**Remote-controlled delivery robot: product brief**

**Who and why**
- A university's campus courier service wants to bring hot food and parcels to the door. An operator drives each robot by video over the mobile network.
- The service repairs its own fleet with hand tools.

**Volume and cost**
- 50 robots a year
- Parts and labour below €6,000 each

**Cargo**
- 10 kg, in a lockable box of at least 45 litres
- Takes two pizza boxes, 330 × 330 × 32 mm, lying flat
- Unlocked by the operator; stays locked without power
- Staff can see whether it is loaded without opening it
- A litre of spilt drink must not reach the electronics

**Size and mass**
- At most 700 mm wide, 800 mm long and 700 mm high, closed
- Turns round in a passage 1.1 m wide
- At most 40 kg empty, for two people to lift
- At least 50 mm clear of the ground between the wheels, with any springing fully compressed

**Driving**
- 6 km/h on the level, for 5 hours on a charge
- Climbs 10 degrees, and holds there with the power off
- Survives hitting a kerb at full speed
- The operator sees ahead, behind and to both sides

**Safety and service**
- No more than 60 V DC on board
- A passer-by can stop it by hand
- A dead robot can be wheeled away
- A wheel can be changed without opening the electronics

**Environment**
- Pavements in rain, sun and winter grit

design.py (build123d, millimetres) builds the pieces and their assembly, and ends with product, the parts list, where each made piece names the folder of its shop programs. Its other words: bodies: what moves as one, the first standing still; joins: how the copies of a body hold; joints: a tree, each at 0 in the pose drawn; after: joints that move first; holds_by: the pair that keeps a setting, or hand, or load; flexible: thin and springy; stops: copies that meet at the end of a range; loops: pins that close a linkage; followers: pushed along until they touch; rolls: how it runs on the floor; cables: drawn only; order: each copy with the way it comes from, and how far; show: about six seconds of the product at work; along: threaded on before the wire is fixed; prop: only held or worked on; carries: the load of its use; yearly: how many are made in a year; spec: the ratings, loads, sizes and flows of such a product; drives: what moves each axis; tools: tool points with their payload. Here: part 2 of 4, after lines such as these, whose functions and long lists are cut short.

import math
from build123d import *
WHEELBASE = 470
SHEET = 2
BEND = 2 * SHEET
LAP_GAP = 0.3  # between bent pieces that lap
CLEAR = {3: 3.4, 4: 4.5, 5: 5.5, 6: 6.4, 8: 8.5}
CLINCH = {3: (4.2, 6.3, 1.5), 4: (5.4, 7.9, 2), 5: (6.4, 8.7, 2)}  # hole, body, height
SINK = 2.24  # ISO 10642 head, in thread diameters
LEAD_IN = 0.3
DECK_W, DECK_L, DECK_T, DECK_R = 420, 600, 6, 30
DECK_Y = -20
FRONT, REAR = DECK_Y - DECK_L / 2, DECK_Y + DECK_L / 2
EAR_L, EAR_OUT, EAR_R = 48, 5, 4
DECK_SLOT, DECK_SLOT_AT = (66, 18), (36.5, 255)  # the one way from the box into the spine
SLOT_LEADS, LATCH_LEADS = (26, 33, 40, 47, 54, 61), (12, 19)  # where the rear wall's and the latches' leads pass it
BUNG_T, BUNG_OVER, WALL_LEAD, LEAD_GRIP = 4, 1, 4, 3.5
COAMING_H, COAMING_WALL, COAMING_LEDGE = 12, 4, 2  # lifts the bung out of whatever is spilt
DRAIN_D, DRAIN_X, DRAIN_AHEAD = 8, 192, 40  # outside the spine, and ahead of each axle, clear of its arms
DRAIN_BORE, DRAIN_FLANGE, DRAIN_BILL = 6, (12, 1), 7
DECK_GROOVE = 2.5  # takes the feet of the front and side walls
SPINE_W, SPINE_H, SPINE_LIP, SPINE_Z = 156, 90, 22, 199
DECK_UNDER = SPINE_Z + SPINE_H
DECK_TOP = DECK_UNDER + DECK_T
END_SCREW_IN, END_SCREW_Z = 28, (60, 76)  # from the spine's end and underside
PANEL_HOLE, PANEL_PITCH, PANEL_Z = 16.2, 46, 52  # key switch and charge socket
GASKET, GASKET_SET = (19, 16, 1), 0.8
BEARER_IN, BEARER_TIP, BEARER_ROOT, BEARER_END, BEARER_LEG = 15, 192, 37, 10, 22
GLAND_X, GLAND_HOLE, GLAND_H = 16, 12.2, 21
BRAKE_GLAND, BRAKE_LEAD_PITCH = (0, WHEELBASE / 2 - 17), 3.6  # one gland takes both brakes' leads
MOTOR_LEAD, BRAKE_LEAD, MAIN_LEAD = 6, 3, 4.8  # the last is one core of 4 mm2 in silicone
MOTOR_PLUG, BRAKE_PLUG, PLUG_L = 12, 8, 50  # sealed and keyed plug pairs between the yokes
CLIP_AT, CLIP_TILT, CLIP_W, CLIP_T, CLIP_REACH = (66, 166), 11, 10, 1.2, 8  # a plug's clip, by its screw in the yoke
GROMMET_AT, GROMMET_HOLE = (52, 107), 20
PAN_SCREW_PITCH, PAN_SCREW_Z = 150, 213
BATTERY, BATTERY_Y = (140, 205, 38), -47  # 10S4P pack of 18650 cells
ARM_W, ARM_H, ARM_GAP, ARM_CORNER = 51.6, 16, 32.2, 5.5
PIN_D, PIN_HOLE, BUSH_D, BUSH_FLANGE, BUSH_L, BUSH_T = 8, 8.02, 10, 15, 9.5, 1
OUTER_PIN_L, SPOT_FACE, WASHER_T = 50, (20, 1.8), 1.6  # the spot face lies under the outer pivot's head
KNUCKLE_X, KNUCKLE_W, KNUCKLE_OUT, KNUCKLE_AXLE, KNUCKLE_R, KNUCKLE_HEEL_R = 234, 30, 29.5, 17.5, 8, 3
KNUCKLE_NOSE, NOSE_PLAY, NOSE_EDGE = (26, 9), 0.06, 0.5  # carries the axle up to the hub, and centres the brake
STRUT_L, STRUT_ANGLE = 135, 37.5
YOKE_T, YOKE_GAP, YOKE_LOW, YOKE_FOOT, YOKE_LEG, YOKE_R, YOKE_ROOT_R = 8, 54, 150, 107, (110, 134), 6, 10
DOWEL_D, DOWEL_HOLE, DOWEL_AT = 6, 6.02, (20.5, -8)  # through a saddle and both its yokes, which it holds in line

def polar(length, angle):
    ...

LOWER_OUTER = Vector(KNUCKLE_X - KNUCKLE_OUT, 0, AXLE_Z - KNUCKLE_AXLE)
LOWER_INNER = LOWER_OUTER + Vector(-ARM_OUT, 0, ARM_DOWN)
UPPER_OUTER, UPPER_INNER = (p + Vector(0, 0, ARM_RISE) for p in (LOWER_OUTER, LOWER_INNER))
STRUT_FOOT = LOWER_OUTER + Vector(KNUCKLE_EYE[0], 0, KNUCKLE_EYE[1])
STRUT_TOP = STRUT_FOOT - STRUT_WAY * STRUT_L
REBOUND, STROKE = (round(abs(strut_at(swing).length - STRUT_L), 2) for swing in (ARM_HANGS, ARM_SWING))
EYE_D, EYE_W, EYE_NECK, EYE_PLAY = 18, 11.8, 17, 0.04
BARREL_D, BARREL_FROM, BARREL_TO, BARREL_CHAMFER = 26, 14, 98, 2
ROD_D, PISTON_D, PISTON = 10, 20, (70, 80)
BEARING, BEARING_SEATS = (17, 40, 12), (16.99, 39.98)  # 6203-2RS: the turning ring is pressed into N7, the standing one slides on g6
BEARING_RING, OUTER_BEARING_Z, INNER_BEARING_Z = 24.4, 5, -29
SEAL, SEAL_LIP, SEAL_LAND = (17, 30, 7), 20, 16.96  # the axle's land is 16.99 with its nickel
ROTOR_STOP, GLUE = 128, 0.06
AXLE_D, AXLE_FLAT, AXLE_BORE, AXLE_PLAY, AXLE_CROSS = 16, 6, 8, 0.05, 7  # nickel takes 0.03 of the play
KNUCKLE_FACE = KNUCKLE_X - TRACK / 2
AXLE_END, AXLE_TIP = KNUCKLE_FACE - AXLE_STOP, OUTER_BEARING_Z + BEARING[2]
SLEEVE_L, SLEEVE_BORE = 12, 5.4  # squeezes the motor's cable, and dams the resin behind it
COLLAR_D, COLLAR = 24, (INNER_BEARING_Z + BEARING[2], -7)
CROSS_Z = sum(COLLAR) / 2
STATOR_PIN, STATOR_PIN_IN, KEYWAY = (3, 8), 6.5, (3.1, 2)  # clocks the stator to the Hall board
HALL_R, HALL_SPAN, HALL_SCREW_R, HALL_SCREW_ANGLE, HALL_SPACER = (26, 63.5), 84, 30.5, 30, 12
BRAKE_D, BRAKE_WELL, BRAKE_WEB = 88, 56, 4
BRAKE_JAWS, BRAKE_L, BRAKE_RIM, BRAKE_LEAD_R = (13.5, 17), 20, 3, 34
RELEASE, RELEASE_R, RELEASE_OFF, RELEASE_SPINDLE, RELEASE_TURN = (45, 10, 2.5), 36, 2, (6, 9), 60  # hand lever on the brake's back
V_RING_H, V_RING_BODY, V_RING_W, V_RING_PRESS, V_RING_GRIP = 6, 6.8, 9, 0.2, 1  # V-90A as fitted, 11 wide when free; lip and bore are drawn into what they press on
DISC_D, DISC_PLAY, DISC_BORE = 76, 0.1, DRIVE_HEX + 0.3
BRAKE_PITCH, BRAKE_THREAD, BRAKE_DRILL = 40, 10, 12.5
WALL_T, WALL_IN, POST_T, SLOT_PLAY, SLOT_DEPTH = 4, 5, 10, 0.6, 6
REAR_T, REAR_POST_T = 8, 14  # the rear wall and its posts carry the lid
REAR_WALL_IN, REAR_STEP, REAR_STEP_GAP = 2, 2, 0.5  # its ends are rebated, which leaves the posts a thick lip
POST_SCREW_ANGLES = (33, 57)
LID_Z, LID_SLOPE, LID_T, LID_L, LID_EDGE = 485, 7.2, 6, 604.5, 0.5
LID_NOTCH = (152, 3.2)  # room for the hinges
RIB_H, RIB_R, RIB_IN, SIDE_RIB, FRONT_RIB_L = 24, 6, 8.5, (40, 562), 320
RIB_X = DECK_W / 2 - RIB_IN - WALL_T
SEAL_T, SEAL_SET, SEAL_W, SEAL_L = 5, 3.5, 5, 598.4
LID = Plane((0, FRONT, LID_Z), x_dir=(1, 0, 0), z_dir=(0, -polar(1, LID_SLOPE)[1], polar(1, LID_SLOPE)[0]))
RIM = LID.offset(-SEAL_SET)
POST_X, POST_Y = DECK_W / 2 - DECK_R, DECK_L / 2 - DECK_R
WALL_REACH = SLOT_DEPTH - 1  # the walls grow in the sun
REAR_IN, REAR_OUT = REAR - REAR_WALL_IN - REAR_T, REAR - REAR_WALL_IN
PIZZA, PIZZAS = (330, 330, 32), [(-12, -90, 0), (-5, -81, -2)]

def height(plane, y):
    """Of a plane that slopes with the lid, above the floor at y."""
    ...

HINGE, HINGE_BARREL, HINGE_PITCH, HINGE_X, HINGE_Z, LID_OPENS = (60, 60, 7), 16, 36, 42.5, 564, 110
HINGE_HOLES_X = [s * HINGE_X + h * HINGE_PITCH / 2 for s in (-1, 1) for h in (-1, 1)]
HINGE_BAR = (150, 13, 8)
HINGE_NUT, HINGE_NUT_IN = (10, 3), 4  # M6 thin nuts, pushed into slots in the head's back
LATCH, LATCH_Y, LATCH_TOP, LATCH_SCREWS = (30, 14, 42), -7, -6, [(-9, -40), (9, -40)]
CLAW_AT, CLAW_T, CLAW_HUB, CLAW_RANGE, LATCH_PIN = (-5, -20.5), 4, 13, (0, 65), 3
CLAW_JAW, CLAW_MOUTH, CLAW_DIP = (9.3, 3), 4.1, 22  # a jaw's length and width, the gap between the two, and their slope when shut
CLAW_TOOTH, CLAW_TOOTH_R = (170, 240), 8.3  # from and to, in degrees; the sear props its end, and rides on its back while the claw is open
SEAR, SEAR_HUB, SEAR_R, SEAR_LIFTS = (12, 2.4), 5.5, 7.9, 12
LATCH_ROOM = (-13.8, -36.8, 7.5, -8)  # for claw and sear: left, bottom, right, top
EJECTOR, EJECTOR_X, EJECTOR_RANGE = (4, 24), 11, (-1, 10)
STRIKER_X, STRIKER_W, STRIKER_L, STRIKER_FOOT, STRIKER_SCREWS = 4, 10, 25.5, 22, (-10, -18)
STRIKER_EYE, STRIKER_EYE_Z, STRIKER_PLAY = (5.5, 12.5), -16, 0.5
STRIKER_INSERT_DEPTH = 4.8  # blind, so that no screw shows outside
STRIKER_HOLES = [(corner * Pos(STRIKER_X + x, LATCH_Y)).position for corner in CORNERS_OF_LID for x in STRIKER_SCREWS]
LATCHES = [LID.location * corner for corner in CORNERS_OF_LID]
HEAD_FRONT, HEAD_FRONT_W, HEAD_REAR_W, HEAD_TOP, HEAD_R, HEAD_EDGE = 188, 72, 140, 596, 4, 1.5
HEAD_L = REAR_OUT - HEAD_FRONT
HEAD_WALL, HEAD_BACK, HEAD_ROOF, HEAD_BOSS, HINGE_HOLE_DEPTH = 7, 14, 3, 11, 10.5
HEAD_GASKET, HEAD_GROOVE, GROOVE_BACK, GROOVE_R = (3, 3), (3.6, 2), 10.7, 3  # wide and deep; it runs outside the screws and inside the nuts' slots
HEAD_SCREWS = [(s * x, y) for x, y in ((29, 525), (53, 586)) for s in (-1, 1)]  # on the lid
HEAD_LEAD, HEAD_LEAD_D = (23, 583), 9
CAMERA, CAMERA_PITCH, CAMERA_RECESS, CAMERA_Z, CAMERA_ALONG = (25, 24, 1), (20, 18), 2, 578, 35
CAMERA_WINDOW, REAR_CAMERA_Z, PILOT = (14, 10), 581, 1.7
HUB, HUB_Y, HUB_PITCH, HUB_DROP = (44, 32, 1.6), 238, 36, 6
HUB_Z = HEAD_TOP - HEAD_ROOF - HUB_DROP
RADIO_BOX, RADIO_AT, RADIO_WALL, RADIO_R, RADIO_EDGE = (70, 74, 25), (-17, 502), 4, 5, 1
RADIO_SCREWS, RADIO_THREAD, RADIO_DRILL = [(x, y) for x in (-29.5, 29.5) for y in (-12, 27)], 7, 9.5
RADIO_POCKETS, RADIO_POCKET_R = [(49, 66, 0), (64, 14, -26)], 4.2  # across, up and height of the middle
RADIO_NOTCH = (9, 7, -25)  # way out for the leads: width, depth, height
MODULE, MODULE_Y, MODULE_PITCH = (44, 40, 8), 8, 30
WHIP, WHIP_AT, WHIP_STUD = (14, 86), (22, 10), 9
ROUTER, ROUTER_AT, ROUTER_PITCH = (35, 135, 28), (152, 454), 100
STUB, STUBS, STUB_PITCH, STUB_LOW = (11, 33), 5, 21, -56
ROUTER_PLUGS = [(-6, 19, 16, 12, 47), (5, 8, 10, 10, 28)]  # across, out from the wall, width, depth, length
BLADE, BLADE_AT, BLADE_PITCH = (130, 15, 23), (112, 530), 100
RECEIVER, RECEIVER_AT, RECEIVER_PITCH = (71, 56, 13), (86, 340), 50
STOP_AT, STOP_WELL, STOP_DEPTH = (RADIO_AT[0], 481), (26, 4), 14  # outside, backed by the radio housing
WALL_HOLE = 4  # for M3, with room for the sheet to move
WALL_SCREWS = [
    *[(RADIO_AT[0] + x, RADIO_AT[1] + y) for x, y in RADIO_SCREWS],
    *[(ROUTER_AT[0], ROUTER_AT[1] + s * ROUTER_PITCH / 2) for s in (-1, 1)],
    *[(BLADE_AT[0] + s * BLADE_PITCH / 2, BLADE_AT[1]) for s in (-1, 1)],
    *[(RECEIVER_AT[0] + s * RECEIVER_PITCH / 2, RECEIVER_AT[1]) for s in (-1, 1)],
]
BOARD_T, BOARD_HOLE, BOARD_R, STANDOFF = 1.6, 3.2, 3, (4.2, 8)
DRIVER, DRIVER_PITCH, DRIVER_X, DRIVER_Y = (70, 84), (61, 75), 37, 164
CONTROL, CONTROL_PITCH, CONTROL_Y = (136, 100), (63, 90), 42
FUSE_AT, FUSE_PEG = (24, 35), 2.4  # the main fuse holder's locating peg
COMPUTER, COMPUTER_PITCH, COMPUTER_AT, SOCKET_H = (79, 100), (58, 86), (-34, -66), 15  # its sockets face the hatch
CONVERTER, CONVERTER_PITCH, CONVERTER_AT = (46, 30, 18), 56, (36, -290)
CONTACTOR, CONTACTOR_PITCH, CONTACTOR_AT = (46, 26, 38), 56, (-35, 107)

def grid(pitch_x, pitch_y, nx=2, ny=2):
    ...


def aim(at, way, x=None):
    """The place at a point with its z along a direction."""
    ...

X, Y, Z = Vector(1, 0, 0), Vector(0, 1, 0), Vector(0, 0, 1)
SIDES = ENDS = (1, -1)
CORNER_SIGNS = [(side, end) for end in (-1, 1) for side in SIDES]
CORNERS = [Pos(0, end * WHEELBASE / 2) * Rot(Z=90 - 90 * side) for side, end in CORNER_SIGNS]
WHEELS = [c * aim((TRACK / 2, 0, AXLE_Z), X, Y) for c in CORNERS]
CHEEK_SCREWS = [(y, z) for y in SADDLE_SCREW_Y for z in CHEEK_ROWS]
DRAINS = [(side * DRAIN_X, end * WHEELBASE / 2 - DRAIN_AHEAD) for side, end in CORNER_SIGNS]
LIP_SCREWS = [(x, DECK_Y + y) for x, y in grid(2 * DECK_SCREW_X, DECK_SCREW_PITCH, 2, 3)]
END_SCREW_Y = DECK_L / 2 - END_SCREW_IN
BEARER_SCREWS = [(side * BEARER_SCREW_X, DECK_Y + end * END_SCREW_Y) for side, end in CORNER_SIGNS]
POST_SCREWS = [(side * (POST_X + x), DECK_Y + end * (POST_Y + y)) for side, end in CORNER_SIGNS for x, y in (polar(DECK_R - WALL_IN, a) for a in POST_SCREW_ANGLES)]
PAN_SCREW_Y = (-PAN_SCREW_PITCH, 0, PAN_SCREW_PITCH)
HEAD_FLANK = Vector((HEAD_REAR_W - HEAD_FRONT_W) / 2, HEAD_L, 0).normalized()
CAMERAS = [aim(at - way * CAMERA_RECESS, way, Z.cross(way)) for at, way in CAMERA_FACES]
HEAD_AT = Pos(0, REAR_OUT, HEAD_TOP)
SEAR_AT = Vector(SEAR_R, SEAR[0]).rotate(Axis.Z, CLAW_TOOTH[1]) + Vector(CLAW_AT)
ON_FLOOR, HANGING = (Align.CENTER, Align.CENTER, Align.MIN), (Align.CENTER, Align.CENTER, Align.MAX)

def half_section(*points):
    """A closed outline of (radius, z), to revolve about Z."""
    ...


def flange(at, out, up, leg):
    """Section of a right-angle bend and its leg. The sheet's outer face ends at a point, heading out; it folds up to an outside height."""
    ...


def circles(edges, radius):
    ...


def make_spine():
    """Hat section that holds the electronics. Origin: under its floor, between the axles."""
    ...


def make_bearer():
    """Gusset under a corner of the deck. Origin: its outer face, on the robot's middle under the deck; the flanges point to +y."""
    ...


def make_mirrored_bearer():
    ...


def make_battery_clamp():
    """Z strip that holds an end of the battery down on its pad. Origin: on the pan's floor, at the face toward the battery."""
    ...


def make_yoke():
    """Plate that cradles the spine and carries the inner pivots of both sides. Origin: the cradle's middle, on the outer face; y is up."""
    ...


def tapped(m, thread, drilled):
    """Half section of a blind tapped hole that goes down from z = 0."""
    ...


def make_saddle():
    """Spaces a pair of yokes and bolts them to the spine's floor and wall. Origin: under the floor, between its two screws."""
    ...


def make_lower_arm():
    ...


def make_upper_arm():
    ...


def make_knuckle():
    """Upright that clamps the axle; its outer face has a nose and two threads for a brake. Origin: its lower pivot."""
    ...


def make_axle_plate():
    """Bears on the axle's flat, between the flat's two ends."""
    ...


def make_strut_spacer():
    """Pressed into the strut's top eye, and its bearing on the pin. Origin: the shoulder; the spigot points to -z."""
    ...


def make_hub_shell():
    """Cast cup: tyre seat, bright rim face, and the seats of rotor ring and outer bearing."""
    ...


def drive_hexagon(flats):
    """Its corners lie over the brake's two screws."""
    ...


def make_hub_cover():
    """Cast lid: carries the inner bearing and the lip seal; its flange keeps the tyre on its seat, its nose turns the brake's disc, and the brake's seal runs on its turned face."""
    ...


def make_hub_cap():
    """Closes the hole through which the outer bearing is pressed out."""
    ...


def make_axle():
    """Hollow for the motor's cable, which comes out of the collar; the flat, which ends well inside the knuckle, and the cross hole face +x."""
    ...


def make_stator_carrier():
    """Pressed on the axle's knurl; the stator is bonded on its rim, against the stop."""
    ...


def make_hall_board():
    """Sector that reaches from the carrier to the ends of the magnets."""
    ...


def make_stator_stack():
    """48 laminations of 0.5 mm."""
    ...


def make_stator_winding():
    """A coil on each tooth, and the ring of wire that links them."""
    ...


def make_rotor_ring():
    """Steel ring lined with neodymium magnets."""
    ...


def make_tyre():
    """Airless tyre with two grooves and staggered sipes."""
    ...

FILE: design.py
# Cargo box


def deck_grooves():
    """Under the side walls and the front wall, in line with the posts' slots."""
    wide, inset = WALL_T + SLOT_PLAY, WALL_IN + SLOT_PLAY / 2
    with BuildSketch(Plane.XY.offset(DECK_T)) as grooves:
        with Locations((0, DECK_Y)), GridLocations(DECK_W - 2 * inset, 0, 2, 1):
            SlotCenterToCenter(2 * (POST_Y + SLOT_DEPTH), wide, rotation=90)
        with Locations((0, FRONT + inset)):
            SlotCenterToCenter(2 * (POST_X + SLOT_DEPTH), wide)
    return grooves.sketch


def make_deck():
    """Origin: its underside, between the axles."""
    grooves = deck_grooves()
    with BuildPart() as deck:
        with BuildSketch() as outline:
            with Locations((0, DECK_Y)):
                RectangleRounded(DECK_W, DECK_L, DECK_R)
                Polygon((-DECK_W / 2 - EAR_OUT, -EAR_L / 2 + EAR_OUT), (-DECK_W / 2, -EAR_L / 2), (DECK_W / 2, -EAR_L / 2), (DECK_W / 2 + EAR_OUT, -EAR_L / 2 + EAR_OUT),
                        (DECK_W / 2 + EAR_OUT, EAR_L / 2 - EAR_OUT), (DECK_W / 2, EAR_L / 2), (-DECK_W / 2, EAR_L / 2), (-DECK_W / 2 - EAR_OUT, EAR_L / 2 - EAR_OUT), align=None)
            fillet(outline.vertices().filter_by(lambda v: abs(v.Y - DECK_Y) < EAR_L), EAR_R)
            with Locations(DECK_SLOT_AT):
                SlotOverall(*DECK_SLOT, mode=Mode.SUBTRACT)
        extrude(amount=DECK_T)
        extrude(grooves, -DECK_GROOVE, mode=Mode.SUBTRACT)
        with Locations(*POST_SCREWS):
            Hole(CLEAR[4] / 2)
        with Locations(*DRAINS):
            Hole(DRAIN_D / 2)
        with Locations((0, 0, DECK_T)), Locations(*LIP_SCREWS, *BEARER_SCREWS):
            CounterSinkHole(CLEAR[5] / 2, SINK * 5 / 2, counter_sink_angle=90)
    return deck.part


def lead_way(more):
    """The deck's slot, wider by so much all round."""
    with BuildSketch() as way:
        SlotOverall(DECK_SLOT[0] + 2 * more, DECK_SLOT[1] + 2 * more)
    return way.sketch


def make_rear_coaming():
    """Clear rim bonded to the deck round its slot; the bung sits in its top, on a ledge."""
    outside, seat, throat = lead_way(COAMING_WALL), Pos(Z=COAMING_H) * lead_way(0), lead_way(-COAMING_LEDGE)
    with BuildPart() as rim:
        extrude(outside, COAMING_H)
        extrude(throat, COAMING_H, mode=Mode.SUBTRACT)
        extrude(seat, -BUNG_T, mode=Mode.SUBTRACT)
        chamfer(rim.edges().group_by(Axis.Z)[-1], LID_EDGE)
    return rim.part


def make_rear_bung():
    """Closes the coaming and squeezes the leads, which go in through knife slits wetted with sealant."""
    outline = lead_way(BUNG_OVER / 2)
    with BuildPart() as bung:
        extrude(outline, BUNG_T)
        with Locations(*[(x - DECK_SLOT_AT[0], 0) for x in LATCH_LEADS + SLOT_LEADS]):
            Hole(LEAD_GRIP / 2)
    return bung.part


def post(end):
    """Quarter-round corner with a slot for each wall; its top slopes with the lid. Origin: the corner's centre, on the deck."""
    middle, top = DECK_R - WALL_IN, height(RIM, DECK_Y + end * POST_Y) - DECK_TOP
    slot = middle - SLOT_PLAY / 2  # a wall lies on its slot's outer face, with silicone behind it
    inset, tongue = (REAR_WALL_IN + REAR_STEP, REAR_T - REAR_STEP) if end > 0 else (WALL_IN - WALL_T / 2, WALL_T)
    with BuildPart() as corner:
        with BuildSketch():
            Circle(DECK_R)
            Circle(DECK_R - (REAR_POST_T if end > 0 else POST_T), mode=Mode.SUBTRACT)
            with Locations((DECK_R / 2, end * DECK_R / 2)):
                Rectangle(DECK_R, DECK_R, mode=Mode.INTERSECT)
            with Locations((slot, 0)):
                Rectangle(WALL_T + SLOT_PLAY, 2 * SLOT_DEPTH, mode=Mode.SUBTRACT)
            with Locations((0, end * (DECK_R - inset - (tongue + SLOT_PLAY) / 2))):
                Rectangle(2 * SLOT_DEPTH, tongue + SLOT_PLAY, mode=Mode.SUBTRACT)
        extrude(amount=top + DECK_R)
        split(bisect_by=Plane((0, 0, top), z_dir=RIM.z_dir), keep=Keep.BOTTOM)
        with Locations(*[polar(middle, end * a) for a in POST_SCREW_ANGLES]):
            Hole(5 / 2, 10)  # for M4 heat-set inserts
    return corner.part


def latch_post(plain, side):
    """A front post with a pad in its hollow, on which the latch is screwed."""
    own = Pos(-side * POST_X, POST_Y - DECK_Y, -DECK_TOP) * LATCHES[SIDES.index(side)] * Pos(Y=LATCH_Y - LATCH[1] / 2)
    with BuildPart() as corner:
        with Locations(own * Pos(Z=LATCH_TOP)):
            Box(LATCH[0], LATCH[1], LATCH[2], align=(Align.CENTER, Align.MAX, Align.MAX))
        Cylinder(DECK_R - POST_T + 1, LID_Z, align=ON_FLOOR, mode=Mode.INTERSECT)
        add(plain)
        with Locations(*[own * aim((x, 0, z), Y) for x, z in LATCH_SCREWS]):
            Hole(4 / 2, 7.5)  # for M3 heat-set inserts
    return corner.part


def make_front_right_post():
    return latch_post(post(-1), 1)


def make_front_left_post():
    return latch_post(mirror(post(-1), Plane.YZ), -1)


def make_rear_right_post():
    return post(1)


def make_rear_left_post():
    return mirror(post(1), Plane.YZ)


def make_side_wall():
    """Lying flat: x runs to the rear, y up from the deck."""
    half = POST_Y + WALL_REACH
    with BuildPart() as wall:
        with BuildSketch():
            Polygon((-half, -DECK_GROOVE), (half, -DECK_GROOVE), *[(s * half, height(RIM, DECK_Y + s * half) - DECK_TOP) for s in ENDS], align=None)
        extrude(amount=WALL_T)
    return wall.part


def make_front_wall():
    with BuildPart() as wall:
        with Locations((0, -DECK_GROOVE)):
            Box(2 * (POST_X + WALL_REACH), height(RIM, FRONT + WALL_IN - WALL_T / 2) - DECK_TOP + DECK_GROOVE, WALL_T, align=(Align.CENTER, Align.MIN, Align.MIN))
    return wall.part


def make_rear_wall():
    """Carries the hinges, the stop button and the radio equipment."""
    with BuildPart() as wall:
        Box(2 * (POST_X + WALL_REACH), height(RIM, REAR - WALL_IN + WALL_T / 2 - SEAL_W) - DECK_TOP, REAR_T, align=(Align.CENTER, Align.MIN, Align.MIN))
        with GridLocations(2 * (POST_X - REAR_STEP_GAP + SLOT_DEPTH), 0, 2, 1):
            Box(2 * SLOT_DEPTH, HINGE_Z, REAR_STEP, align=(Align.CENTER, Align.MIN, Align.MIN), mode=Mode.SUBTRACT)
        with Locations(*[(x, z - DECK_TOP) for x, z in WALL_SCREWS]):
            Hole(WALL_HOLE / 2)
        with Locations(*[(x, HINGE_Z - HINGE_PITCH / 2 - DECK_TOP) for x in HINGE_HOLES_X]):
            Hole(CLEAR[6] / 2)
        with Locations(aim((STOP_AT[0], STOP_AT[1] - DECK_TOP, 0), -Z)):
            CounterBoreHole(PANEL_HOLE / 2, STOP_WELL[0] / 2, STOP_WELL[1])
    return wall.part


def make_lid():
    """Origin: the middle of its front edge, underneath."""
    half, deep = LID_NOTCH[0] / 2, LID_NOTCH[1]
    with BuildPart() as lid:
        with BuildSketch() as outline:
            RectangleRounded(DECK_W, LID_L, DECK_R, align=(Align.CENTER, Align.MIN))
            Polygon((-half - deep, LID_L), (-half, LID_L - deep), (half, LID_L - deep), (half + deep, LID_L), align=None, mode=Mode.SUBTRACT)
            fillet(outline.vertices().filter_by(lambda v: abs(v.X) < POST_X / 2), EAR_R)
        extrude(amount=LID_T)
        chamfer(lid.edges().group_by(Axis.Z)[-1], LID_EDGE)
        with Locations(*HEAD_SCREWS):
            Hole(CLEAR[4] / 2)
        with Locations(*[aim(hole, -Z) for hole in STRIKER_HOLES]):
            Hole(4 / 2, STRIKER_INSERT_DEPTH)  # for M3 heat-set inserts
        with Locations(HEAD_LEAD):
            Hole(HEAD_LEAD_D / 2)
    return lid.part


def rib(length):
    """Lying flat; the edge on y = 0 is bonded to the lid."""
    with BuildPart() as strip:
        with BuildSketch() as outline:
            Rectangle(length, RIB_H, align=(Align.CENTER, Align.MAX))
            fillet(outline.vertices().group_by(Axis.Y)[0], RIB_R)
        extrude(amount=WALL_T)
    return strip.part


def make_side_rib():
    return rib(SIDE_RIB[1] - SIDE_RIB[0])


def make_front_rib():
    return rib(FRONT_RIB_L)


def make_rear_rib():
    return rib(2 * RIB_X)


def make_lid_seal():
    """Frame of soft foam, 2.5 kPa, on the walls' top edges; the latches keep it squeezed."""
    inset = WALL_IN - WALL_T / 2
    with BuildPart() as seal:
        with BuildSketch():
            RectangleRounded(DECK_W - 2 * inset, SEAL_L, DECK_R - inset)
            RectangleRounded(DECK_W - 2 * (inset + SEAL_W), SEAL_L - 2 * SEAL_W, DECK_R - inset - SEAL_W, mode=Mode.SUBTRACT)
        extrude(amount=SEAL_T)
    return seal.part


def make_hinge_bar():
    """Tapped strip that spreads the hinges' load over the rear wall."""
    with BuildPart() as bar:
        with BuildSketch():
            RectangleRounded(*HINGE_BAR[:2], 3)
        extrude(amount=HINGE_BAR[2])
        with Locations(*[(x, 0) for x in HINGE_HOLES_X]):
            Hole(6 / 2)
    return bar.part


def head_band(width):
    """Runs round the head's rim, in the lid's axes."""
    seat, spread = LID.offset(LID_T), HEAD_FLANK.X / HEAD_FLANK.Y
    half = [(HEAD_FRONT_W / 2 + (y - HEAD_FRONT) * spread - HEAD_WALL / 2 / HEAD_FLANK.Y, seat.to_local_coords(Vector(0, y, height(seat, y))).Y) for y in (HEAD_FRONT + HEAD_WALL / 2, REAR_OUT - GROOVE_BACK)]
    with BuildSketch() as middle:
        Polygon(*half, *[(-x, y) for x, y in half[::-1]], align=None)
        fillet(middle.vertices(), GROOVE_R)
    return offset(middle.sketch, width / 2) - offset(middle.sketch, -width / 2)


def make_head_gasket():
    """Closed-cell EPDM, squeezed by a third in the head's groove; the rim bears on the lid beside it and takes the hinges' moment."""
    band = head_band(HEAD_GASKET[0])
    with BuildPart() as gasket:
        extrude(band, HEAD_GASKET[1], dir=Z)
    return gasket.part


def make_head():
    """Shell for four cameras, open toward the lid. Origin: the middle of its top rear edge."""
    own, seat = HEAD_AT.inverse(), LID.offset(LID_T)
    depth, spread = HEAD_TOP - height(seat, HEAD_FRONT), (HEAD_REAR_W - HEAD_FRONT_W) / 2 / HEAD_L
    inside = [(HEAD_REAR_W / 2 + y * spread - HEAD_WALL / HEAD_FLANK.Y, y) for y in (HEAD_WALL - HEAD_L, -HEAD_BACK)]
    screws, hinge_z = [own * seat.location * Pos(x, y) for x, y in HEAD_SCREWS], HINGE_Z + HINGE_PITCH / 2 - HEAD_TOP
    groove = own * seat.location * head_band(HEAD_GROOVE[0])
    with BuildPart() as head:
        with BuildSketch() as plan:
            Polygon((-HEAD_FRONT_W / 2, -HEAD_L), (HEAD_FRONT_W / 2, -HEAD_L), (HEAD_REAR_W / 2, 0), (-HEAD_REAR_W / 2, 0), align=None)
            fillet(plan.vertices().group_by(Axis.Y)[0], HEAD_R)
            fillet(plan.vertices().group_by(Axis.Y)[-1], HEAD_R / 2)
        extrude(amount=-depth - 1)
        fillet(head.edges().group_by(Axis.Z)[-1], HEAD_EDGE)
        with BuildSketch(Plane.XY.offset(-HEAD_ROOF)):
            Polygon(*inside, *[(-x, y) for x, y in inside[::-1]], align=None)
            with Locations(*[tuple(p.position)[:2] for p in screws]):
                Circle(HEAD_BOSS / 2 + 1, mode=Mode.SUBTRACT)
        extrude(amount=-depth, mode=Mode.SUBTRACT)
        split(bisect_by=Plane(own * seat.location), keep=Keep.TOP)
        extrude(groove, HEAD_GROOVE[1], both=True, mode=Mode.SUBTRACT)
        with Locations((0, HUB_Y - REAR_OUT, HUB_Z - HEAD_TOP)), GridLocations(HUB_PITCH, 0, 2, 1):
            Cylinder(3, HUB_DROP, align=ON_FLOOR)
            Hole(PILOT / 2, HUB_DROP)
        with Locations(*screws):
            Hole(5 / 2, 10)  # for M4 heat-set inserts
        with Locations(*[aim((x, 0, hinge_z), Y) for x in HINGE_HOLES_X]):
            Hole(CLEAR[6] / 2, HINGE_HOLE_DEPTH)
        with BuildSketch(Plane.XZ.offset(HINGE_NUT_IN)), Locations(*[(x, hinge_z) for x in HINGE_HOLES_X]):
            RegularPolygon(HINGE_NUT[0] / 2, 6, major_radius=False, rotation=90)
            Rectangle(HINGE_NUT[0], depth, align=(Align.CENTER, Align.MAX))
        extrude(amount=HINGE_NUT[1] + LAP_GAP, mode=Mode.SUBTRACT)
        with Locations(*[own * c for c in CAMERAS]):
            Box(CAMERA[0] + 0.6, CAMERA[1] + 0.6, CAMERA_RECESS + 1, align=ON_FLOOR, mode=Mode.SUBTRACT)
            Box(*CAMERA_WINDOW, HEAD_BACK, align=HANGING, mode=Mode.SUBTRACT)
            with GridLocations(*CAMERA_PITCH, 2, 2):
                Hole(PILOT / 2, HEAD_WALL)
    return head.part


def make_striker():
    """Hangs from a front corner of the lid. Origin: the lid's underside over the eye, in the plane of its outer face."""
    with BuildPart() as striker:
        with BuildSketch(Plane.YZ) as blade:
            with Locations((0, -BEND)):
                Rectangle(STRIKER_W, STRIKER_L - BEND, align=(Align.CENTER, Align.MAX))
            fillet(blade.vertices().group_by(Axis.Y)[0], 3)
            with Locations((0, STRIKER_EYE_Z)):
                RectangleRounded(*STRIKER_EYE, 0.7, mode=Mode.SUBTRACT)
        extrude(amount=-SHEET)
        extrude(flange((0, 0, -BEND), Z, -X, STRIKER_FOOT), STRIKER_W / 2, both=True)
        with Locations(*[(x, 0) for x in STRIKER_SCREWS]):
            Hole(WALL_HOLE / 2)  # wide, so that the striker can be set
    return striker.part


def make_radio_housing():
    """Shields and cools the Wi-Fi module, and carries its whip aerial. Origin: the middle of its open back; y is up."""
    wide, high, deep = RADIO_BOX
    hole = revolve(tapped(3, RADIO_THREAD, RADIO_DRILL), Axis.Z)
    with BuildPart() as housing:
        with BuildSketch():
            RectangleRounded(wide, high, RADIO_R)
        extrude(amount=deep)
        chamfer(housing.edges().group_by(Axis.Z)[-1], RADIO_EDGE)
        with BuildSketch():
            for across, up, y in RADIO_POCKETS:
                with Locations((0, y)):
                    RectangleRounded(across, up, RADIO_POCKET_R)
        extrude(amount=deep - RADIO_WALL, mode=Mode.SUBTRACT)
        with Locations(*[aim((x, y, 0), -Z) for x, y in RADIO_SCREWS]):
            add(hole, mode=Mode.SUBTRACT)
        with Locations((0, MODULE_Y, deep)), GridLocations(MODULE_PITCH, 0, 2, 1):
            Hole(CLEAR[3] / 2, RADIO_WALL + 1)
        with Locations(aim((WHIP_AT[0], -high / 2, WHIP_AT[1]), Y)):
            Hole(CLEAR[6] / 2, RADIO_WALL + 1)
        with Locations((wide / 2, RADIO_NOTCH[2], 0)):
            Box(4 * RADIO_WALL, *RADIO_NOTCH[:2], align=ON_FLOOR, mode=Mode.SUBTRACT)
    return housing.part


# Boards in the spine


def board(size, holes):
    with BuildPart() as bare:
        with BuildSketch():
            RectangleRounded(*size, BOARD_R)
        extrude(amount=BOARD_T)
        with Locations(*holes):
            Hole(BOARD_HOLE / 2)
    return bare.part


def make_motor_driver():
    return board(DRIVER, grid(*DRIVER_PITCH))


def make_control_board():
    with BuildPart() as control:
        add(board(CONTROL, grid(*CONTROL_PITCH, 3, 2)))
        with Locations(FUSE_AT):
            Hole(FUSE_PEG / 2)
    return control.part


# Bought units


def make_battery():
    with BuildPart() as pack:
        Box(*BATTERY, align=ON_FLOOR)
        fillet(pack.edges(), 4)
    return pack.part


def make_computer():
    """Carrier board with its sockets; the sink and fan are a piece of their own."""
    with BuildPart() as carrier:
        add(board(COMPUTER, grid(*COMPUTER_PITCH)))
        with Locations((COMPUTER[0] / 2 - 9, 0, BOARD_T)), GridLocations(0, 18, 1, 4):
            Box(18, 15, SOCKET_H, align=ON_FLOOR)
        with Locations((4 - COMPUTER[0] / 2, 0, BOARD_T)):
            Box(5, 51, 8.5, align=ON_FLOOR)
    return carrier.part


def make_computer_cooler():
    with BuildPart() as cooler:
        with Locations((-6, 0, BOARD_T)):
            Box(46, 70, 26, align=ON_FLOOR)
        with Locations((-6, 0, BOARD_T + 12)), GridLocations(4, 0, 11, 1):
            Box(2.4, 70, 14, align=ON_FLOOR, mode=Mode.SUBTRACT)
        with Locations((-6, 0, BOARD_T + 19)):
            Cylinder(19, 7, align=ON_FLOOR, mode=Mode.SUBTRACT)
            Cylinder(9, 7, align=ON_FLOOR)
    return cooler.part


def eared_box(size, pitch):
    with BuildPart() as case:
        Box(*size, align=ON_FLOOR)
        Box(pitch + 8, 12, SHEET, align=ON_FLOOR)
        with GridLocations(pitch, 0, 2, 1):
            Hole(CLEAR[3] / 2)
    return case.part


def make_converter():
    with BuildPart() as module:
        add(eared_box(CONVERTER, CONVERTER_PITCH))
        with Locations((0, 0, CONVERTER[2])), GridLocations(0, 4, 1, 6):
            Box(CONVERTER[0], 2, 6, mode=Mode.SUBTRACT)
    return module.part


def make_contactor():
    """A wall stands between its two main terminals."""
    with BuildPart() as contactor:
        add(eared_box(CONTACTOR, CONTACTOR_PITCH))
        with Locations((0, 0, CONTACTOR[2])):
            Box(2, CONTACTOR[1], 6, align=ON_FLOOR)
            with GridLocations(CONTACTOR[0] / 2, 0, 2, 1):
                Cylinder(5, 3, align=ON_FLOOR)
    return contactor.part


def release_spindle(play):
    """Half section of the lever's spindle, whose head is the cam that lifts the armature"""
    r, end = RELEASE_SPINDLE[0] / 2 + play, RELEASE_SPINDLE[1]
    return half_section((0, -RELEASE_OFF), (r, -RELEASE_OFF), (r, end - 3 - play), (r + 1.5, end - 3 - play), (r + 1.5, end + play), (0, end + play))


def make_brake():
    """Magnet with its springs and armature, and the outer plate on a closed rim. Origin: the face on the knuckle."""
    r, bore, well, spindle = BRAKE_D / 2, KNUCKLE_NOSE[0] / 2, BRAKE_WELL / 2, revolve(release_spindle(0.03), Axis.Z)
    with BuildPart() as brake:
        revolve(half_section(
            (bore + 0.5, 0), (r - 1, 0), (r, 1), (r, BRAKE_L - 0.5), (r - 0.5, BRAKE_L), (well, BRAKE_L), (well, BRAKE_JAWS[1]), (r - BRAKE_RIM, BRAKE_JAWS[1]),
            (r - BRAKE_RIM, BRAKE_JAWS[0]), (well, BRAKE_JAWS[0]), (well, BRAKE_WEB), (bore, BRAKE_WEB), (bore, 0.5)), Axis.Z)
        with GridLocations(0, BRAKE_PITCH, 1, 2):
            Hole(CLEAR[4] / 2)
        with Locations((RELEASE_R, 0)):
            add(spindle, mode=Mode.SUBTRACT)
    return brake.part


def make_brake_lever():
    """Frees the brake without current, and stays where it is put. Origin: its spindle, on the brake's back."""
    with BuildPart() as lever:
        revolve(release_spindle(0), Axis.Z)
        with BuildSketch(Plane.XY.offset(-RELEASE_OFF)), Locations((RELEASE[0] / 2, 0)):
            SlotCenterToCenter(*RELEASE[:2])
        extrude(amount=-RELEASE[2])
    return lever.part


def make_brake_seal():
    """V-ring, stretched over the brake's rim. Origin: the hub cover's face, on which its lip presses."""
    r, out, front = BRAKE_D / 2, BRAKE_D / 2 + V_RING_H, V_RING_BODY - V_RING_W
    with BuildPart() as ring:
        revolve(half_section(
            (r - V_RING_GRIP, -V_RING_W), (out - 2, -V_RING_W), (out, front - 1.5), (r + 2, front - 1), (out, V_RING_PRESS - 1), (out, V_RING_PRESS), (out - 0.6, V_RING_PRESS), (r - V_RING_GRIP, front)), Axis.Z)
    return ring.part

def make_brake_disc():
    bore = drive_hexagon(DISC_BORE)
    with BuildPart() as disc:
        with BuildSketch(Plane.XY.offset(BRAKE_JAWS[0] + DISC_PLAY)):
            Circle(DISC_D / 2)
            add(bore, mode=Mode.SUBTRACT)
        extrude(amount=BRAKE_JAWS[1] - BRAKE_JAWS[0] - 2 * DISC_PLAY)
    return disc.part


def strut_end(neck, bore):
    """An eye at the origin, with its neck along +z."""
    with BuildPart() as end:
        Cylinder(EYE_D / 2, neck, align=ON_FLOOR)
        Sphere(EYE_D / 2, arc_size2=0, align=None)
        with GridLocations(0, EYE_W + EYE_D, 1, 2):
            Box(2 * EYE_D, EYE_D, 2 * neck, mode=Mode.SUBTRACT)
        with Locations(Plane.XZ):
            Hole(bore / 2)
        chamfer(circles(end.edges(), bore / 2), LEAD_IN)
    return end.part


def make_strut_barrel():
    """Origin: its eye. Spring, valves and bump stop lie inside; the room left is the piston's travel."""
    r, edge, rod, room = BARREL_D / 2, BARREL_CHAMFER, ROD_D / 2 + 0.03, PISTON_D / 2 + 0.03
    near, far, end = PISTON[0] - STROKE, PISTON[1] + REBOUND, strut_end(BARREL_FROM, BUSH_D)
    with BuildPart() as barrel:
        revolve(half_section(
            (0, BARREL_FROM), (r - edge, BARREL_FROM), (r, BARREL_FROM + edge), (r, BARREL_TO - edge), (r - edge, BARREL_TO), (rod, BARREL_TO), (rod, far), (room, far), (room, near), (0, near)), Axis.Z)
        add(end)
    return barrel.part


def make_strut_rod():
    """With its piston and its bushed eye. Origin: the barrel's eye."""
    r, neck, end = ROD_D / 2, STRUT_L - EYE_NECK, strut_end(EYE_NECK, PIN_D + EYE_PLAY)
    with BuildPart() as rod:
        revolve(half_section((0, PISTON[0]), (PISTON_D / 2, PISTON[0]), (PISTON_D / 2, PISTON[1]), (r, PISTON[1]), (r, neck), (0, neck)), Axis.Z)
        with Locations(Pos(Z=STRUT_L) * Rot(X=180)):
            add(end)
    return rod.part


def make_camera_board():
    with BuildPart() as camera:
        Box(*CAMERA, align=ON_FLOOR)
        Box(CAMERA_WINDOW[0] - 2, CAMERA_WINDOW[1] - 4, 3, align=HANGING)  # the lead's socket
        with GridLocations(*CAMERA_PITCH, 2, 2):
            Hole(1.2)
    return camera.part


def make_camera_lens():
    with BuildPart() as lens:
        with Locations((0, 0, CAMERA[2])):
            Box(9, 9, 2, align=ON_FLOOR)
            Cylinder(4, 4.5, align=ON_FLOOR)
        chamfer(lens.edges().group_by(Axis.Z)[-1], 1)
    return lens.part


def make_camera_hub():
    """Hangs from the head's roof, sockets downward."""
    with BuildPart() as hub:
        Box(*HUB, align=HANGING)
        with Locations((0, 0, -HUB[2])), GridLocations(14, 22, 2, 2):
            Box(10, 6, 4, align=HANGING)
        with GridLocations(HUB_PITCH, 0, 2, 1):
            Hole(1.2)
    return hub.part


def make_router():
    """With five stub aerials on its side and the plugs of its two leads."""
    with BuildPart() as router:
        Box(*ROUTER, align=ON_FLOOR)
        fillet(router.edges().filter_by(Axis.Y), 2)
        with Locations(*[aim((-ROUTER[0] / 2, STUB_LOW + k * STUB_PITCH, 18), -X) for k in range(STUBS)]):
            Cylinder(STUB[0] / 2, STUB[1], align=ON_FLOOR)
        fillet(router.edges().group_by(Axis.X)[0], 2)
        for x, z, wide, deep, length in ROUTER_PLUGS:
            with Locations((x, -ROUTER[1] / 2, z)):
                Box(wide, length, deep, align=(Align.CENTER, Align.MAX, Align.CENTER))
        with GridLocations(0, ROUTER_PITCH, 1, 2):
            Hole(3 / 2, 6)
    return router.part


def wall_unit(size, pitch, radius):
    with BuildPart() as unit:
        Box(*size, align=ON_FLOOR)
        fillet(unit.edges().filter_by(Axis.Z), radius)
        chamfer(unit.edges().group_by(Axis.Z)[-1], 1)
        with GridLocations(pitch, 0, 2, 1):
            Hole(3 / 2, 6)
    return unit.part


def make_blade_aerial():
    return wall_unit(BLADE, BLADE_PITCH, 3)


def make_receiver():
    with BuildPart() as receiver:
        add(wall_unit(RECEIVER, RECEIVER_PITCH, 2))
        with Locations((12, 14, RECEIVER[2])):
            Cylinder(2.5, 3)  # status lamp
    return receiver.part


def make_whip_aerial():
    """Origin: the shoulder of its M6 stud."""
    with BuildPart() as whip:
        Cylinder(WHIP[0] / 2, WHIP[1], align=HANGING)
        fillet(whip.edges().sort_by(Axis.Z)[0], 3)
        Cylinder(6 / 2, WHIP_STUD, align=ON_FLOOR)
    return whip.part


def make_radio_module():
    return wall_unit(MODULE, MODULE_PITCH, 2)


def make_latch():
    """Its case hides the solenoid, the springs of claw and sear, and the switch. Origin: over its middle, on the lid's underside."""
    blade, slot = STRIKER_X - SHEET / 2, (SHEET + 2 * STRIKER_PLAY, STRIKER_W + 2 * STRIKER_PLAY)
    left, bottom, right, top = LATCH_ROOM
    with BuildPart() as case:
        with Locations((0, 0, LATCH_TOP)):
            Box(*LATCH, align=HANGING)
        with Locations((blade, 0, 0)):
            Box(*slot, STRIKER_L + 1.5, align=HANGING, mode=Mode.SUBTRACT)
        chamfer(case.faces().sort_by(Axis.Z)[-1].inner_wires()[0].edges(), 1)
        with Locations(((left + right) / 2, 0, bottom)):
            Box(right - left, CLAW_T + 0.2, top - bottom, align=ON_FLOOR, mode=Mode.SUBTRACT)
        with Locations(Plane.XZ):
            with Locations(CLAW_AT, SEAR_AT):
                Cylinder(LATCH_PIN / 2, LATCH[1])
            with Locations(*LATCH_SCREWS):
                Hole(CLEAR[3] / 2)
        with Locations((EJECTOR_X, 0, 0)):
            Hole(EJECTOR[0] / 2 + 0.05, EJECTOR[1])
        with Locations((EJECTOR_X, 0, EJECTOR_RANGE[0] - EJECTOR[1])):
            Cylinder(EJECTOR[0] / 2 + 0.8, EJECTOR_RANGE[1] - EJECTOR_RANGE[0] + 2, align=ON_FLOOR, mode=Mode.SUBTRACT)
    return case.part


def make_latch_bolt():
    """Forked claw. The striker comes down on its lower jaw and turns it, until the upper jaw lies in the eye and the sear drops behind the tooth. Origin: its pivot."""
    (length, width), mouth = CLAW_JAW, Rot(Z=-CLAW_DIP)
    with BuildPart() as claw:
        with BuildSketch(Plane.XZ):
            Circle(CLAW_TOOTH_R)
            Polygon((0, 0), *[polar(2 * CLAW_TOOTH_R, a) for a in CLAW_TOOTH], align=None, mode=Mode.INTERSECT)
            Circle(CLAW_HUB / 2)
            with Locations(mouth * Pos(length / 2, 0)), GridLocations(0, CLAW_MOUTH + width, 1, 2):
                SlotCenterToCenter(length, width)
            with Locations(mouth * Pos(length, 0)):
                SlotOverall(length, CLAW_MOUTH, mode=Mode.SUBTRACT)
            Circle(LATCH_PIN / 2 + 0.05, mode=Mode.SUBTRACT)
        extrude(amount=CLAW_T / 2, both=True)
    return claw.part


def make_latch_sear():
    """Sprung pawl that props the claw's tooth until the solenoid swings it away. Origin: its pivot."""
    with BuildPart() as sear:
        with BuildSketch(Plane.XZ):
            Circle(SEAR_HUB / 2)
            Rectangle(*SEAR, rotation=CLAW_TOOTH[1] - 90, align=(Align.MIN, Align.CENTER))
            Circle(LATCH_PIN / 2 + 0.05, mode=Mode.SUBTRACT)
        extrude(amount=CLAW_T / 2, both=True)
    return sear.part


def make_latch_ejector():
    """Sprung pin. Origin: its tip."""
    with BuildPart() as pin:
        Cylinder(EJECTOR[0] / 2, EJECTOR[1], align=HANGING)
        fillet(pin.edges().sort_by(Axis.Z)[-1], 1)
        with Locations((0, 0, -EJECTOR[1])):
            Cylinder(EJECTOR[0] / 2 + 0.75, 2, align=ON_FLOOR)
    return pin.part


def hinge_leaf(side):
    """Origin: between the leaves' backs; the pin runs along y. The fixed leaf, at -x, has the pin and the stop."""
    (length, width, thick), r = HINGE, HINGE_BARREL / 2
    knuckles = [(0, 23.8)] if side > 0 else [(-21, 18), (21, 18)]
    with BuildPart() as leaf:
        with Locations((side * (width / 2 + r + 0.3) / 2, 0)):
            Box(width / 2 - r - 0.3, length, thick, align=ON_FLOOR)
        for y, long in knuckles:
            with BuildSketch(Plane.XZ.offset(-y)):
                with Locations((0, r)):
                    Circle(r)
                with Locations((side * r, thick / 2)):
                    Rectangle(r, thick)
                if side < 0:
                    with Locations(Pos(0, r) * Rot(Z=LID_OPENS) * Pos(0, thick - r)):
                        Rectangle(14, 6, align=Align.MIN)
            extrude(amount=long / 2, both=True)
        with Locations(aim((0, 0, r), Y)):
            Cylinder(4 + 0.03 * (side > 0), length, mode=Mode.SUBTRACT if side > 0 else Mode.ADD)
        with Locations((side * HINGE_PITCH / 2, 0, thick)), GridLocations(0, HINGE_PITCH, 1, 2):
            CounterSinkHole(CLEAR[6] / 2, SINK * 6 / 2, counter_sink_angle=90)
    return leaf.part


def make_fixed_leaf():
    return hinge_leaf(-1)


def make_moving_leaf():
    return hinge_leaf(1)


def panel_unit(collar, collar_h, depth, contacts=1):
    """A part for a 16 mm panel hole, M16 x 1. Origin: under its collar."""
    with BuildPart() as unit:
        revolve(half_section((0, -depth), (7, -depth), (7, -9.5), (8, -9.5), (8, 0), (collar / 2, 0), (collar / 2, collar_h), (0, collar_h)), Axis.Z)
        with Locations((0, 0, -depth)), GridLocations(7, 5, 2, contacts):
            Box(0.5, 2.8, 6, align=HANGING)
    return unit.part


def make_stop_button():
    return panel_unit(20, 5, STOP_DEPTH, 2)


def make_stop_button_head():
    with BuildPart() as head:
        revolve(half_section((0, 5), (7, 5), (7, 13), (15, 13), (15, 27), (0, 27)), Axis.Z)
        fillet(head.edges().sort_by(Axis.Z)[-1], 6)
    return head.part


def make_power_switch():
    with BuildPart() as switch:
        add(panel_unit(18, 2, 26))
        Cylinder(6, 3.5, align=ON_FLOOR)
        with Locations((0, 0, 3.5)):
            Box(1.6, 6, 8, align=HANGING, mode=Mode.SUBTRACT)  # the keyhole
    return switch.part


def make_charge_socket():
    with BuildPart() as socket:
        add(panel_unit(19, 2.5, 12))
        Cylinder(8, 9, align=ON_FLOOR)
        with Locations((0, 0, 9)):
            Hole(13.2 / 2, 8)
        with PolarLocations(3.8, 3):
            Cylinder(1, 7, align=ON_FLOOR)
    return socket.part


def dome_gland(cable, count):
    """M12 x 1.5, drawn tight on its cables. Origin: the panel's outer face."""
    with BuildPart() as body:
        revolve(half_section((0, -7), (6, -7), (6, 0), (7.3, 0), (7.3, GLAND_H - 4), (5, GLAND_H), (0, GLAND_H)), Axis.Z)
        with BuildSketch(Plane.XY.offset(1), Plane.XY.offset(9)):
            RegularPolygon(15 / 2, 6, major_radius=False)
        extrude(amount=5)
        with GridLocations(BRAKE_LEAD_PITCH, 0, count, 1):
            Hole(cable / 2)
    return body.part


def make_cable_gland():
    return dome_gland(MOTOR_LEAD, 1)


def make_brake_gland():
    return dome_gland(BRAKE_LEAD, 2)


def in_clip(d, along=0):
    """A point on the axis of what a clip holds."""
    return Vector(-d / 2 - CLIP_REACH, along, d / 2 + CLIP_T)


def p_clip(d):
    """Drawn shut. Origin: under its screw; what it holds runs along y."""
    middle = in_clip(d)
    with BuildPart() as clip:
        with BuildSketch(Plane.XZ):
            with Locations((middle.X, 0)):
                Rectangle(CLIP_W / 2 - middle.X, 2 * CLIP_T, align=Align.MIN)
            with Locations((middle.X, middle.Z)):
                Circle(d / 2 + CLIP_T)
                Circle(d / 2, mode=Mode.SUBTRACT)
        extrude(amount=CLIP_W / 2, both=True)
        fillet(clip.edges().filter_by(Axis.Z).group_by(Axis.X)[-1], 0.4 * CLIP_W)
        Hole(CLEAR[4] / 2)
    return clip.part


def make_grommet():
    with BuildPart() as grommet:
        r = GROMMET_HOLE / 2
        revolve(half_section((7.5, -2.5), (r - 0.5, -2.5), (r + 0.8, 0), (r, 0), (r, SHEET), (r + 2.5, SHEET), (r + 2.5, SHEET + 2), (7.5, SHEET + 2)), Axis.Z)
    return grommet.part


def tube(outside, bore, length):
    with BuildPart() as ring:
        Cylinder(outside / 2, length, align=ON_FLOOR)
        Hole(bore / 2)
    return ring.part


def sleeve(hole, bore, length):
    """Flanged rubber sleeve that lines a cable's hole. Origin: under its flange."""
    with BuildPart() as liner:
        revolve(half_section((bore / 2, -length), (hole / 2, -length), (hole / 2, 0), (hole / 2 + 1, 0), (hole / 2 + 1, 1), (bore / 2, 1)), Axis.Z)
    return liner.part


def make_axle_sleeve():
    return sleeve(AXLE_BORE, SLEEVE_BORE, SLEEVE_L)


def make_axle_potting():
    """Poured in through the cross hole: it seals the bore and anchors the cable."""
    return tube(AXLE_BORE - GLUE, MOTOR_LEAD, CROSS_Z - AXLE_CROSS / 2 - AXLE_END - SLEEVE_L)


def make_drain_valve():
    """Lines a drain in the deck; its bill lets spills out and no spray in. Origin: on its flange, under the deck."""
    r, bore, (wide, thick), liner = DRAIN_D / 2, DRAIN_BORE / 2, DRAIN_FLANGE, DECK_T - 0.5
    with BuildPart() as valve:
        with BuildSketch(Plane.XZ), Locations((0, -thick)):
            Polygon((-r, 0), (-0.8, -DRAIN_BILL), (0.8, -DRAIN_BILL), (r, 0), align=None)
        extrude(amount=r, both=True)
        with BuildSketch(Plane.XZ), Locations((0, -thick)):
            Polygon((-bore, 0), (-0.1, -DRAIN_BILL), (0.1, -DRAIN_BILL), (bore, 0), align=None)
        extrude(amount=bore, both=True, mode=Mode.SUBTRACT)
        revolve(half_section((bore - 0.2, -thick), (wide / 2, -thick), (wide / 2, 0), (r, 0), (r, liner), (bore, liner)), Axis.Z)
    return valve.part


def make_collar_grommet():
    return sleeve(AXLE_CROSS, 5.6, (COLLAR_D - AXLE_BORE) / 2)


def make_pizza_box():
    with BuildPart() as carton:
        Box(*PIZZA, align=ON_FLOOR)
        fillet(carton.edges().filter_by(Axis.X), 1.5)
    return carton.part


# Standard parts


def screw(standard, m, length, pinned=False):
    """Socket screw; the shank points to -z from the face that bears on the work (from the top, if countersunk)."""
    r, tip = m / 2, 0.12 * m
    if standard == 4762:
        top, head = m, [(r, 0), (0.85 * m, 0), (0.85 * m, 0.9 * m), (0.77 * m, m)]
    elif standard == 7380:
        top, head = 0.55 * m, [(r, 0), (0.95 * m, 0), (0.95 * m, 0.08 * m), (0.8 * m, 0.3 * m), (0.42 * m, 0.55 * m)]
    else:
        top, head = 0, [(r, r - SINK * r), (SINK * r, 0)]
    with BuildPart() as part:
        revolve(half_section((0, -length), (r - tip, -length), (r, tip - length), *head, (0, top)), Axis.Z)
        with BuildSketch(Plane.XY.offset(top)):
            RegularPolygon((0.4 if standard == 4762 else 0.31) * m, 6, major_radius=False)
            if pinned:
                Circle(0.12 * m, mode=Mode.SUBTRACT)
        extrude(amount=-0.36 * m, mode=Mode.SUBTRACT)
    return part.part


def make_tapping_screw():
    with BuildPart() as part:
        revolve(half_section((0, -6.5), (0.2, -6.5), (1.1, -4.75), (1.1, 0), (2.1, 0), (2.1, 1.05), (1.4, 1.8), (0, 1.8)), Axis.Z)
        with Locations((0, 0, 1.8)), PolarLocations(0, 2, angular_range=180):
            Box(2, 0.5, 1.6, mode=Mode.SUBTRACT)
    return part.part


def shoulder_screw(length):
    """ISO 7379, 8 mm shoulder and M6; the shoulder ends at z = 0."""
    r = PIN_D / 2 - 0.01
    with BuildPart() as part:
        revolve(half_section((0, -11), (2.4, -11), (3, -10.4), (3, -2.6), (2.3, -2.6), (2.3, 0), (r - 0.25, 0), (r, 0.25), (r, length), (6.5, length), (6.5, length + 5), (6, length + 5.5), (0, length + 5.5)), Axis.Z)
        with BuildSketch(Plane.XY.offset(length + 5.5)):
            RegularPolygon(2, 6, major_radius=False)
        extrude(amount=-3.3, mode=Mode.SUBTRACT)
    return part.part


def nut(m, flats, thick, collar=0):
    with BuildPart() as part:
        with BuildSketch():
            RegularPolygon(flats / 2, 6, major_radius=False)
        extrude(amount=thick)
        if collar:
            Cylinder(0.46 * flats, thick + collar, align=ON_FLOOR)
        Hole(m / 2)
    return part.part


def make_pivot_nut():
    """Locking nut on its captive washer."""
    washer, lock = tube(12, CLEAR[6], WASHER_T), nut(6, 10, 5.2, 1.8)
    with BuildPart() as part:
        add(washer)
        with Locations((0, 0, WASHER_T)):
            add(lock)
    return part.part


def make_flange_nut():
    """DIN 6923, M8."""
    body = nut(8, 13, 8)
    with BuildPart() as part:
        add(body)
        revolve(half_section((5, 0), (8.9, 0), (8.9, 1.2), (5, 2.9)), Axis.Z)
    return part.part


def make_flanged_screw():
    """ISO 7380-2, M8 x 16."""
    body = screw(7380, 8, 16)
    with BuildPart() as part:
        add(body)
        Cylinder(8.9, 1.3, align=ON_FLOOR)
    return part.part


def dowel(d, length):
    with BuildPart() as pin:
        Cylinder(d / 2, length, align=ON_FLOOR)
        chamfer(pin.edges().filter_by(GeomType.CIRCLE), d / 10)
    return pin.part


def clinch_nut(m):
    hole, body, high = CLINCH[m]
    with BuildPart() as part:
        revolve(half_section((m / 2, -0.9), (hole / 2, -0.9), (hole / 2, 0), (body / 2, 0), (body / 2, high), (m / 2, high)), Axis.Z)
    return part.part


def insert(m, length):
    with BuildPart() as part:
        Cylinder((m + 1) / 2, length, align=HANGING)
        Hole(m / 2)
    return part.part


def make_bush():
    """Origin: under its flange."""
    bore, r, low = PIN_D / 2 + 0.02, BUSH_D / 2, BUSH_T - BUSH_L
    with BuildPart() as bush:
        revolve(half_section((bore, low), (r - 0.2, low), (r, low + 0.6), (r, 0), (BUSH_FLANGE / 2, 0), (BUSH_FLANGE / 2, BUSH_T), (bore + LEAD_IN, BUSH_T), (bore, BUSH_T - LEAD_IN)), Axis.Z)
    return bush.part


def make_bearing_inner():
    return tube(BEARING_RING, BEARING[0], BEARING[2])


def make_bearing_outer():
    return tube(BEARING[1], BEARING_RING + 0.1, BEARING[2])


def make_lip_seal():
    """Origin: the air side."""
    r, out, w = SEAL[0] / 2, SEAL[1] / 2, SEAL[2]
    with BuildPart() as seal:
        revolve(half_section((r + 1.5, 0), (out - 0.5, 0), (out, 0.7), (out, w), (out - 1.8, w), (out - 1.8, 2), (r + 2.2, 2), (r + 2.6, 6.5), (r + 1.5, 6.5), (r, 5), (r + 1.5, 2)), Axis.Z)
    return seal.part


# Where the small parts sit

INNER_PIN_L = 2 * YOKE_T + YOKE_GAP
PIVOTS = [  # with the y at which the shoulder ends
    *[(at, INNER_PIN_L / 2) for at in (LOWER_INNER, UPPER_INNER, STRUT_TOP)], *[(at, (OUTER_PIN_L + SPOT_FACE[1]) / 2) for at in (LOWER_OUTER, UPPER_OUTER)], (STRUT_FOOT, KNUCKLE_W / 2)]
BUSHED = [(LOWER_INNER, ARM_W), (UPPER_INNER, ARM_W), (LOWER_OUTER, KNUCKLE_W), (UPPER_OUTER, KNUCKLE_W)]  # with the eye's width
SIDE_NUTS = [(s, y, PAN_SCREW_Z) for s in SIDES for y in PAN_SCREW_Y]
CHEEK_NUTS = [(s, y, SPINE_Z + z) for s in SIDES for y, z in CHEEK_SCREWS]
END_NUTS = [(side, DECK_Y + end * END_SCREW_Y, SPINE_Z + z) for side, end in CORNER_SIGNS for z in END_SCREW_Z]
PANEL_PLACES = [aim((x, REAR + GASKET_SET, SPINE_Z + PANEL_Z), Y, X) for x in (-PANEL_PITCH, PANEL_PITCH)]
STOP_PLACE = aim((STOP_AT[0], REAR_OUT - STOP_WELL[1] + GASKET_SET, STOP_AT[1]), Y, X)
BRAKES = [w * Pos(Z=KNUCKLE_FACE) * Rot(Z=90 - 90 * side) for w, side in zip(WHEELS[2:], SIDES)]  # both levers point to the rear
HINGES = [aim((s * HINGE_X, REAR_OUT, HINGE_Z), Y, Z) for s in SIDES]
RADIO = aim((RADIO_AT[0], REAR_IN, RADIO_AT[1]), -Y, X)
CASES = [place * Pos(Y=LATCH_Y) for place in LATCHES]
CLAWS = [place * Pos(CLAW_AT[0], 0, CLAW_AT[1]) for place in CASES]
SEARS = [place * Pos(SEAR_AT.X, 0, SEAR_AT.Y) for place in CASES]
WHIP_PLACE = RADIO * aim((WHIP_AT[0], -RADIO_BOX[1] / 2, WHIP_AT[1]), Y, X)
ON_LID, OVER = LID.location, Rot(X=180)


def on_wall(x, z):
    return aim((x, REAR_IN, z), -Y, X)


def pivots(k):
    """Where the shoulder screws of the pivots k end, on the four corners."""
    return [c * aim(at + Y * end, -Y, X) for c in CORNERS for at, end in PIVOTS[k]]


def on_yoke(side, end, face):
    """A clip's place on the inner face of an axle's front (-1) or rear (1) yoke."""
    rise, lean = polar(1, CLIP_TILT)
    return aim((side * CLIP_AT[0], end * WHEELBASE / 2 + face * YOKE_GAP / 2, CLIP_AT[1]), Y * -face, (side * lean, 0, rise))


MOTOR_CLIPS, BRAKE_CLIPS = [on_yoke(side, end, end) for side, end in CORNER_SIGNS], [on_yoke(side, 1, -1) for side in SIDES]

if __name__ == "__main__":
    yoke, saddle, bearer, mirrored_bearer, clamp = make_yoke(), make_saddle(), make_bearer(), make_mirrored_bearer(), make_battery_clamp()
    lower_arm, upper_arm, knuckle, axle_plate, bush = make_lower_arm(), make_upper_arm(), make_knuckle(), make_axle_plate(), make_bush()
    barrel, rod, spacer, brake, brake_disc = make_strut_barrel(), make_strut_rod(), make_strut_spacer(), make_brake(), make_brake_disc()
    shell, cover, cap, axle, carrier, hall_board = make_hub_shell(), make_hub_cover(), make_hub_cap(), make_axle(), make_stator_carrier(), make_hall_board()
    stack, winding, rotor, tyre = make_stator_stack(), make_stator_winding(), make_rotor_ring(), make_tyre()
    bearing_inner, bearing_outer, lip_seal, hall_spacer = make_bearing_inner(), make_bearing_outer(), make_lip_seal(), tube(6, 3.2, HALL_SPACER)
    axle_sleeve, potting, collar_grommet, motor_clip, brake_clip = make_axle_sleeve(), make_axle_potting(), make_collar_grommet(), p_clip(MOTOR_PLUG), p_clip(BRAKE_PLUG)
    brake_lever, brake_seal, sear, drain_valve, flange_nut, flanged_screw = make_brake_lever(), make_brake_seal(), make_latch_sear(), make_drain_valve(), make_flange_nut(), make_flanged_screw()
    driver, converter, cable_gland, side_wall, pizza_box = make_motor_driver(), make_converter(), make_cable_gland(), make_side_wall(), make_pizza_box()
    camera_board, camera_lens, fixed_leaf, moving_leaf = make_camera_board(), make_camera_lens(), make_fixed_leaf(), make_moving_leaf()
    m3x6, m3x8, m3x12, m3x20, m4x8, m4x10, m4x12, m5x16, m8x20 = (screw(7380, *size) for size in ((3, 6), (3, 8), (3, 12), (3, 20), (4, 8), (4, 10), (4, 12), (5, 16), (8, 20)))
    cap_m6x25, sunk_m3x6, sunk_m5x12 = screw(4762, 6, 25), screw(10642, 3, 6), screw(10642, 5, 12)
    pinned_m4x8, pinned_m6x16, pinned_m6x25 = (screw(*size, pinned=True) for size in ((7380, 4, 8), (10642, 6, 16), (10642, 6, 25)))
    latch, latch_bolt, ejector, striker, side_rib, tapping = make_latch(), make_latch_bolt(), make_latch_ejector(), make_striker(), make_side_rib(), make_tapping_screw()
    long_pin, arm_pin, short_pin = (shoulder_screw(length) for length in (INNER_PIN_L, OUTER_PIN_L, KNUCKLE_W))
    pivot_nut, gland_nut, panel_nut, thin_nut = make_pivot_nut(), nut(12, 18, 5), nut(16, 19, 3), nut(6, *HINGE_NUT)
    clinch_m3, clinch_m4, clinch_m5, standoff = clinch_nut(3), clinch_nut(4), clinch_nut(5), tube(STANDOFF[0], 3, STANDOFF[1])
    insert_m3x4, insert_m3x6, insert_m4, yoke_dowel, stator_pin = insert(3, 4), insert(3, 6), insert(4, 8), dowel(DOWEL_D, INNER_PIN_L), dowel(*STATOR_PIN)
    half_turn, bearer_y = Pos(0, 2 * DECK_Y) * Rot(Z=180), Pos(0, FRONT + BEARER_IN, DECK_UNDER)
    assembly = Compound(children=[
        Pos(Z=SPINE_Z) * make_spine(),  # Spine-1
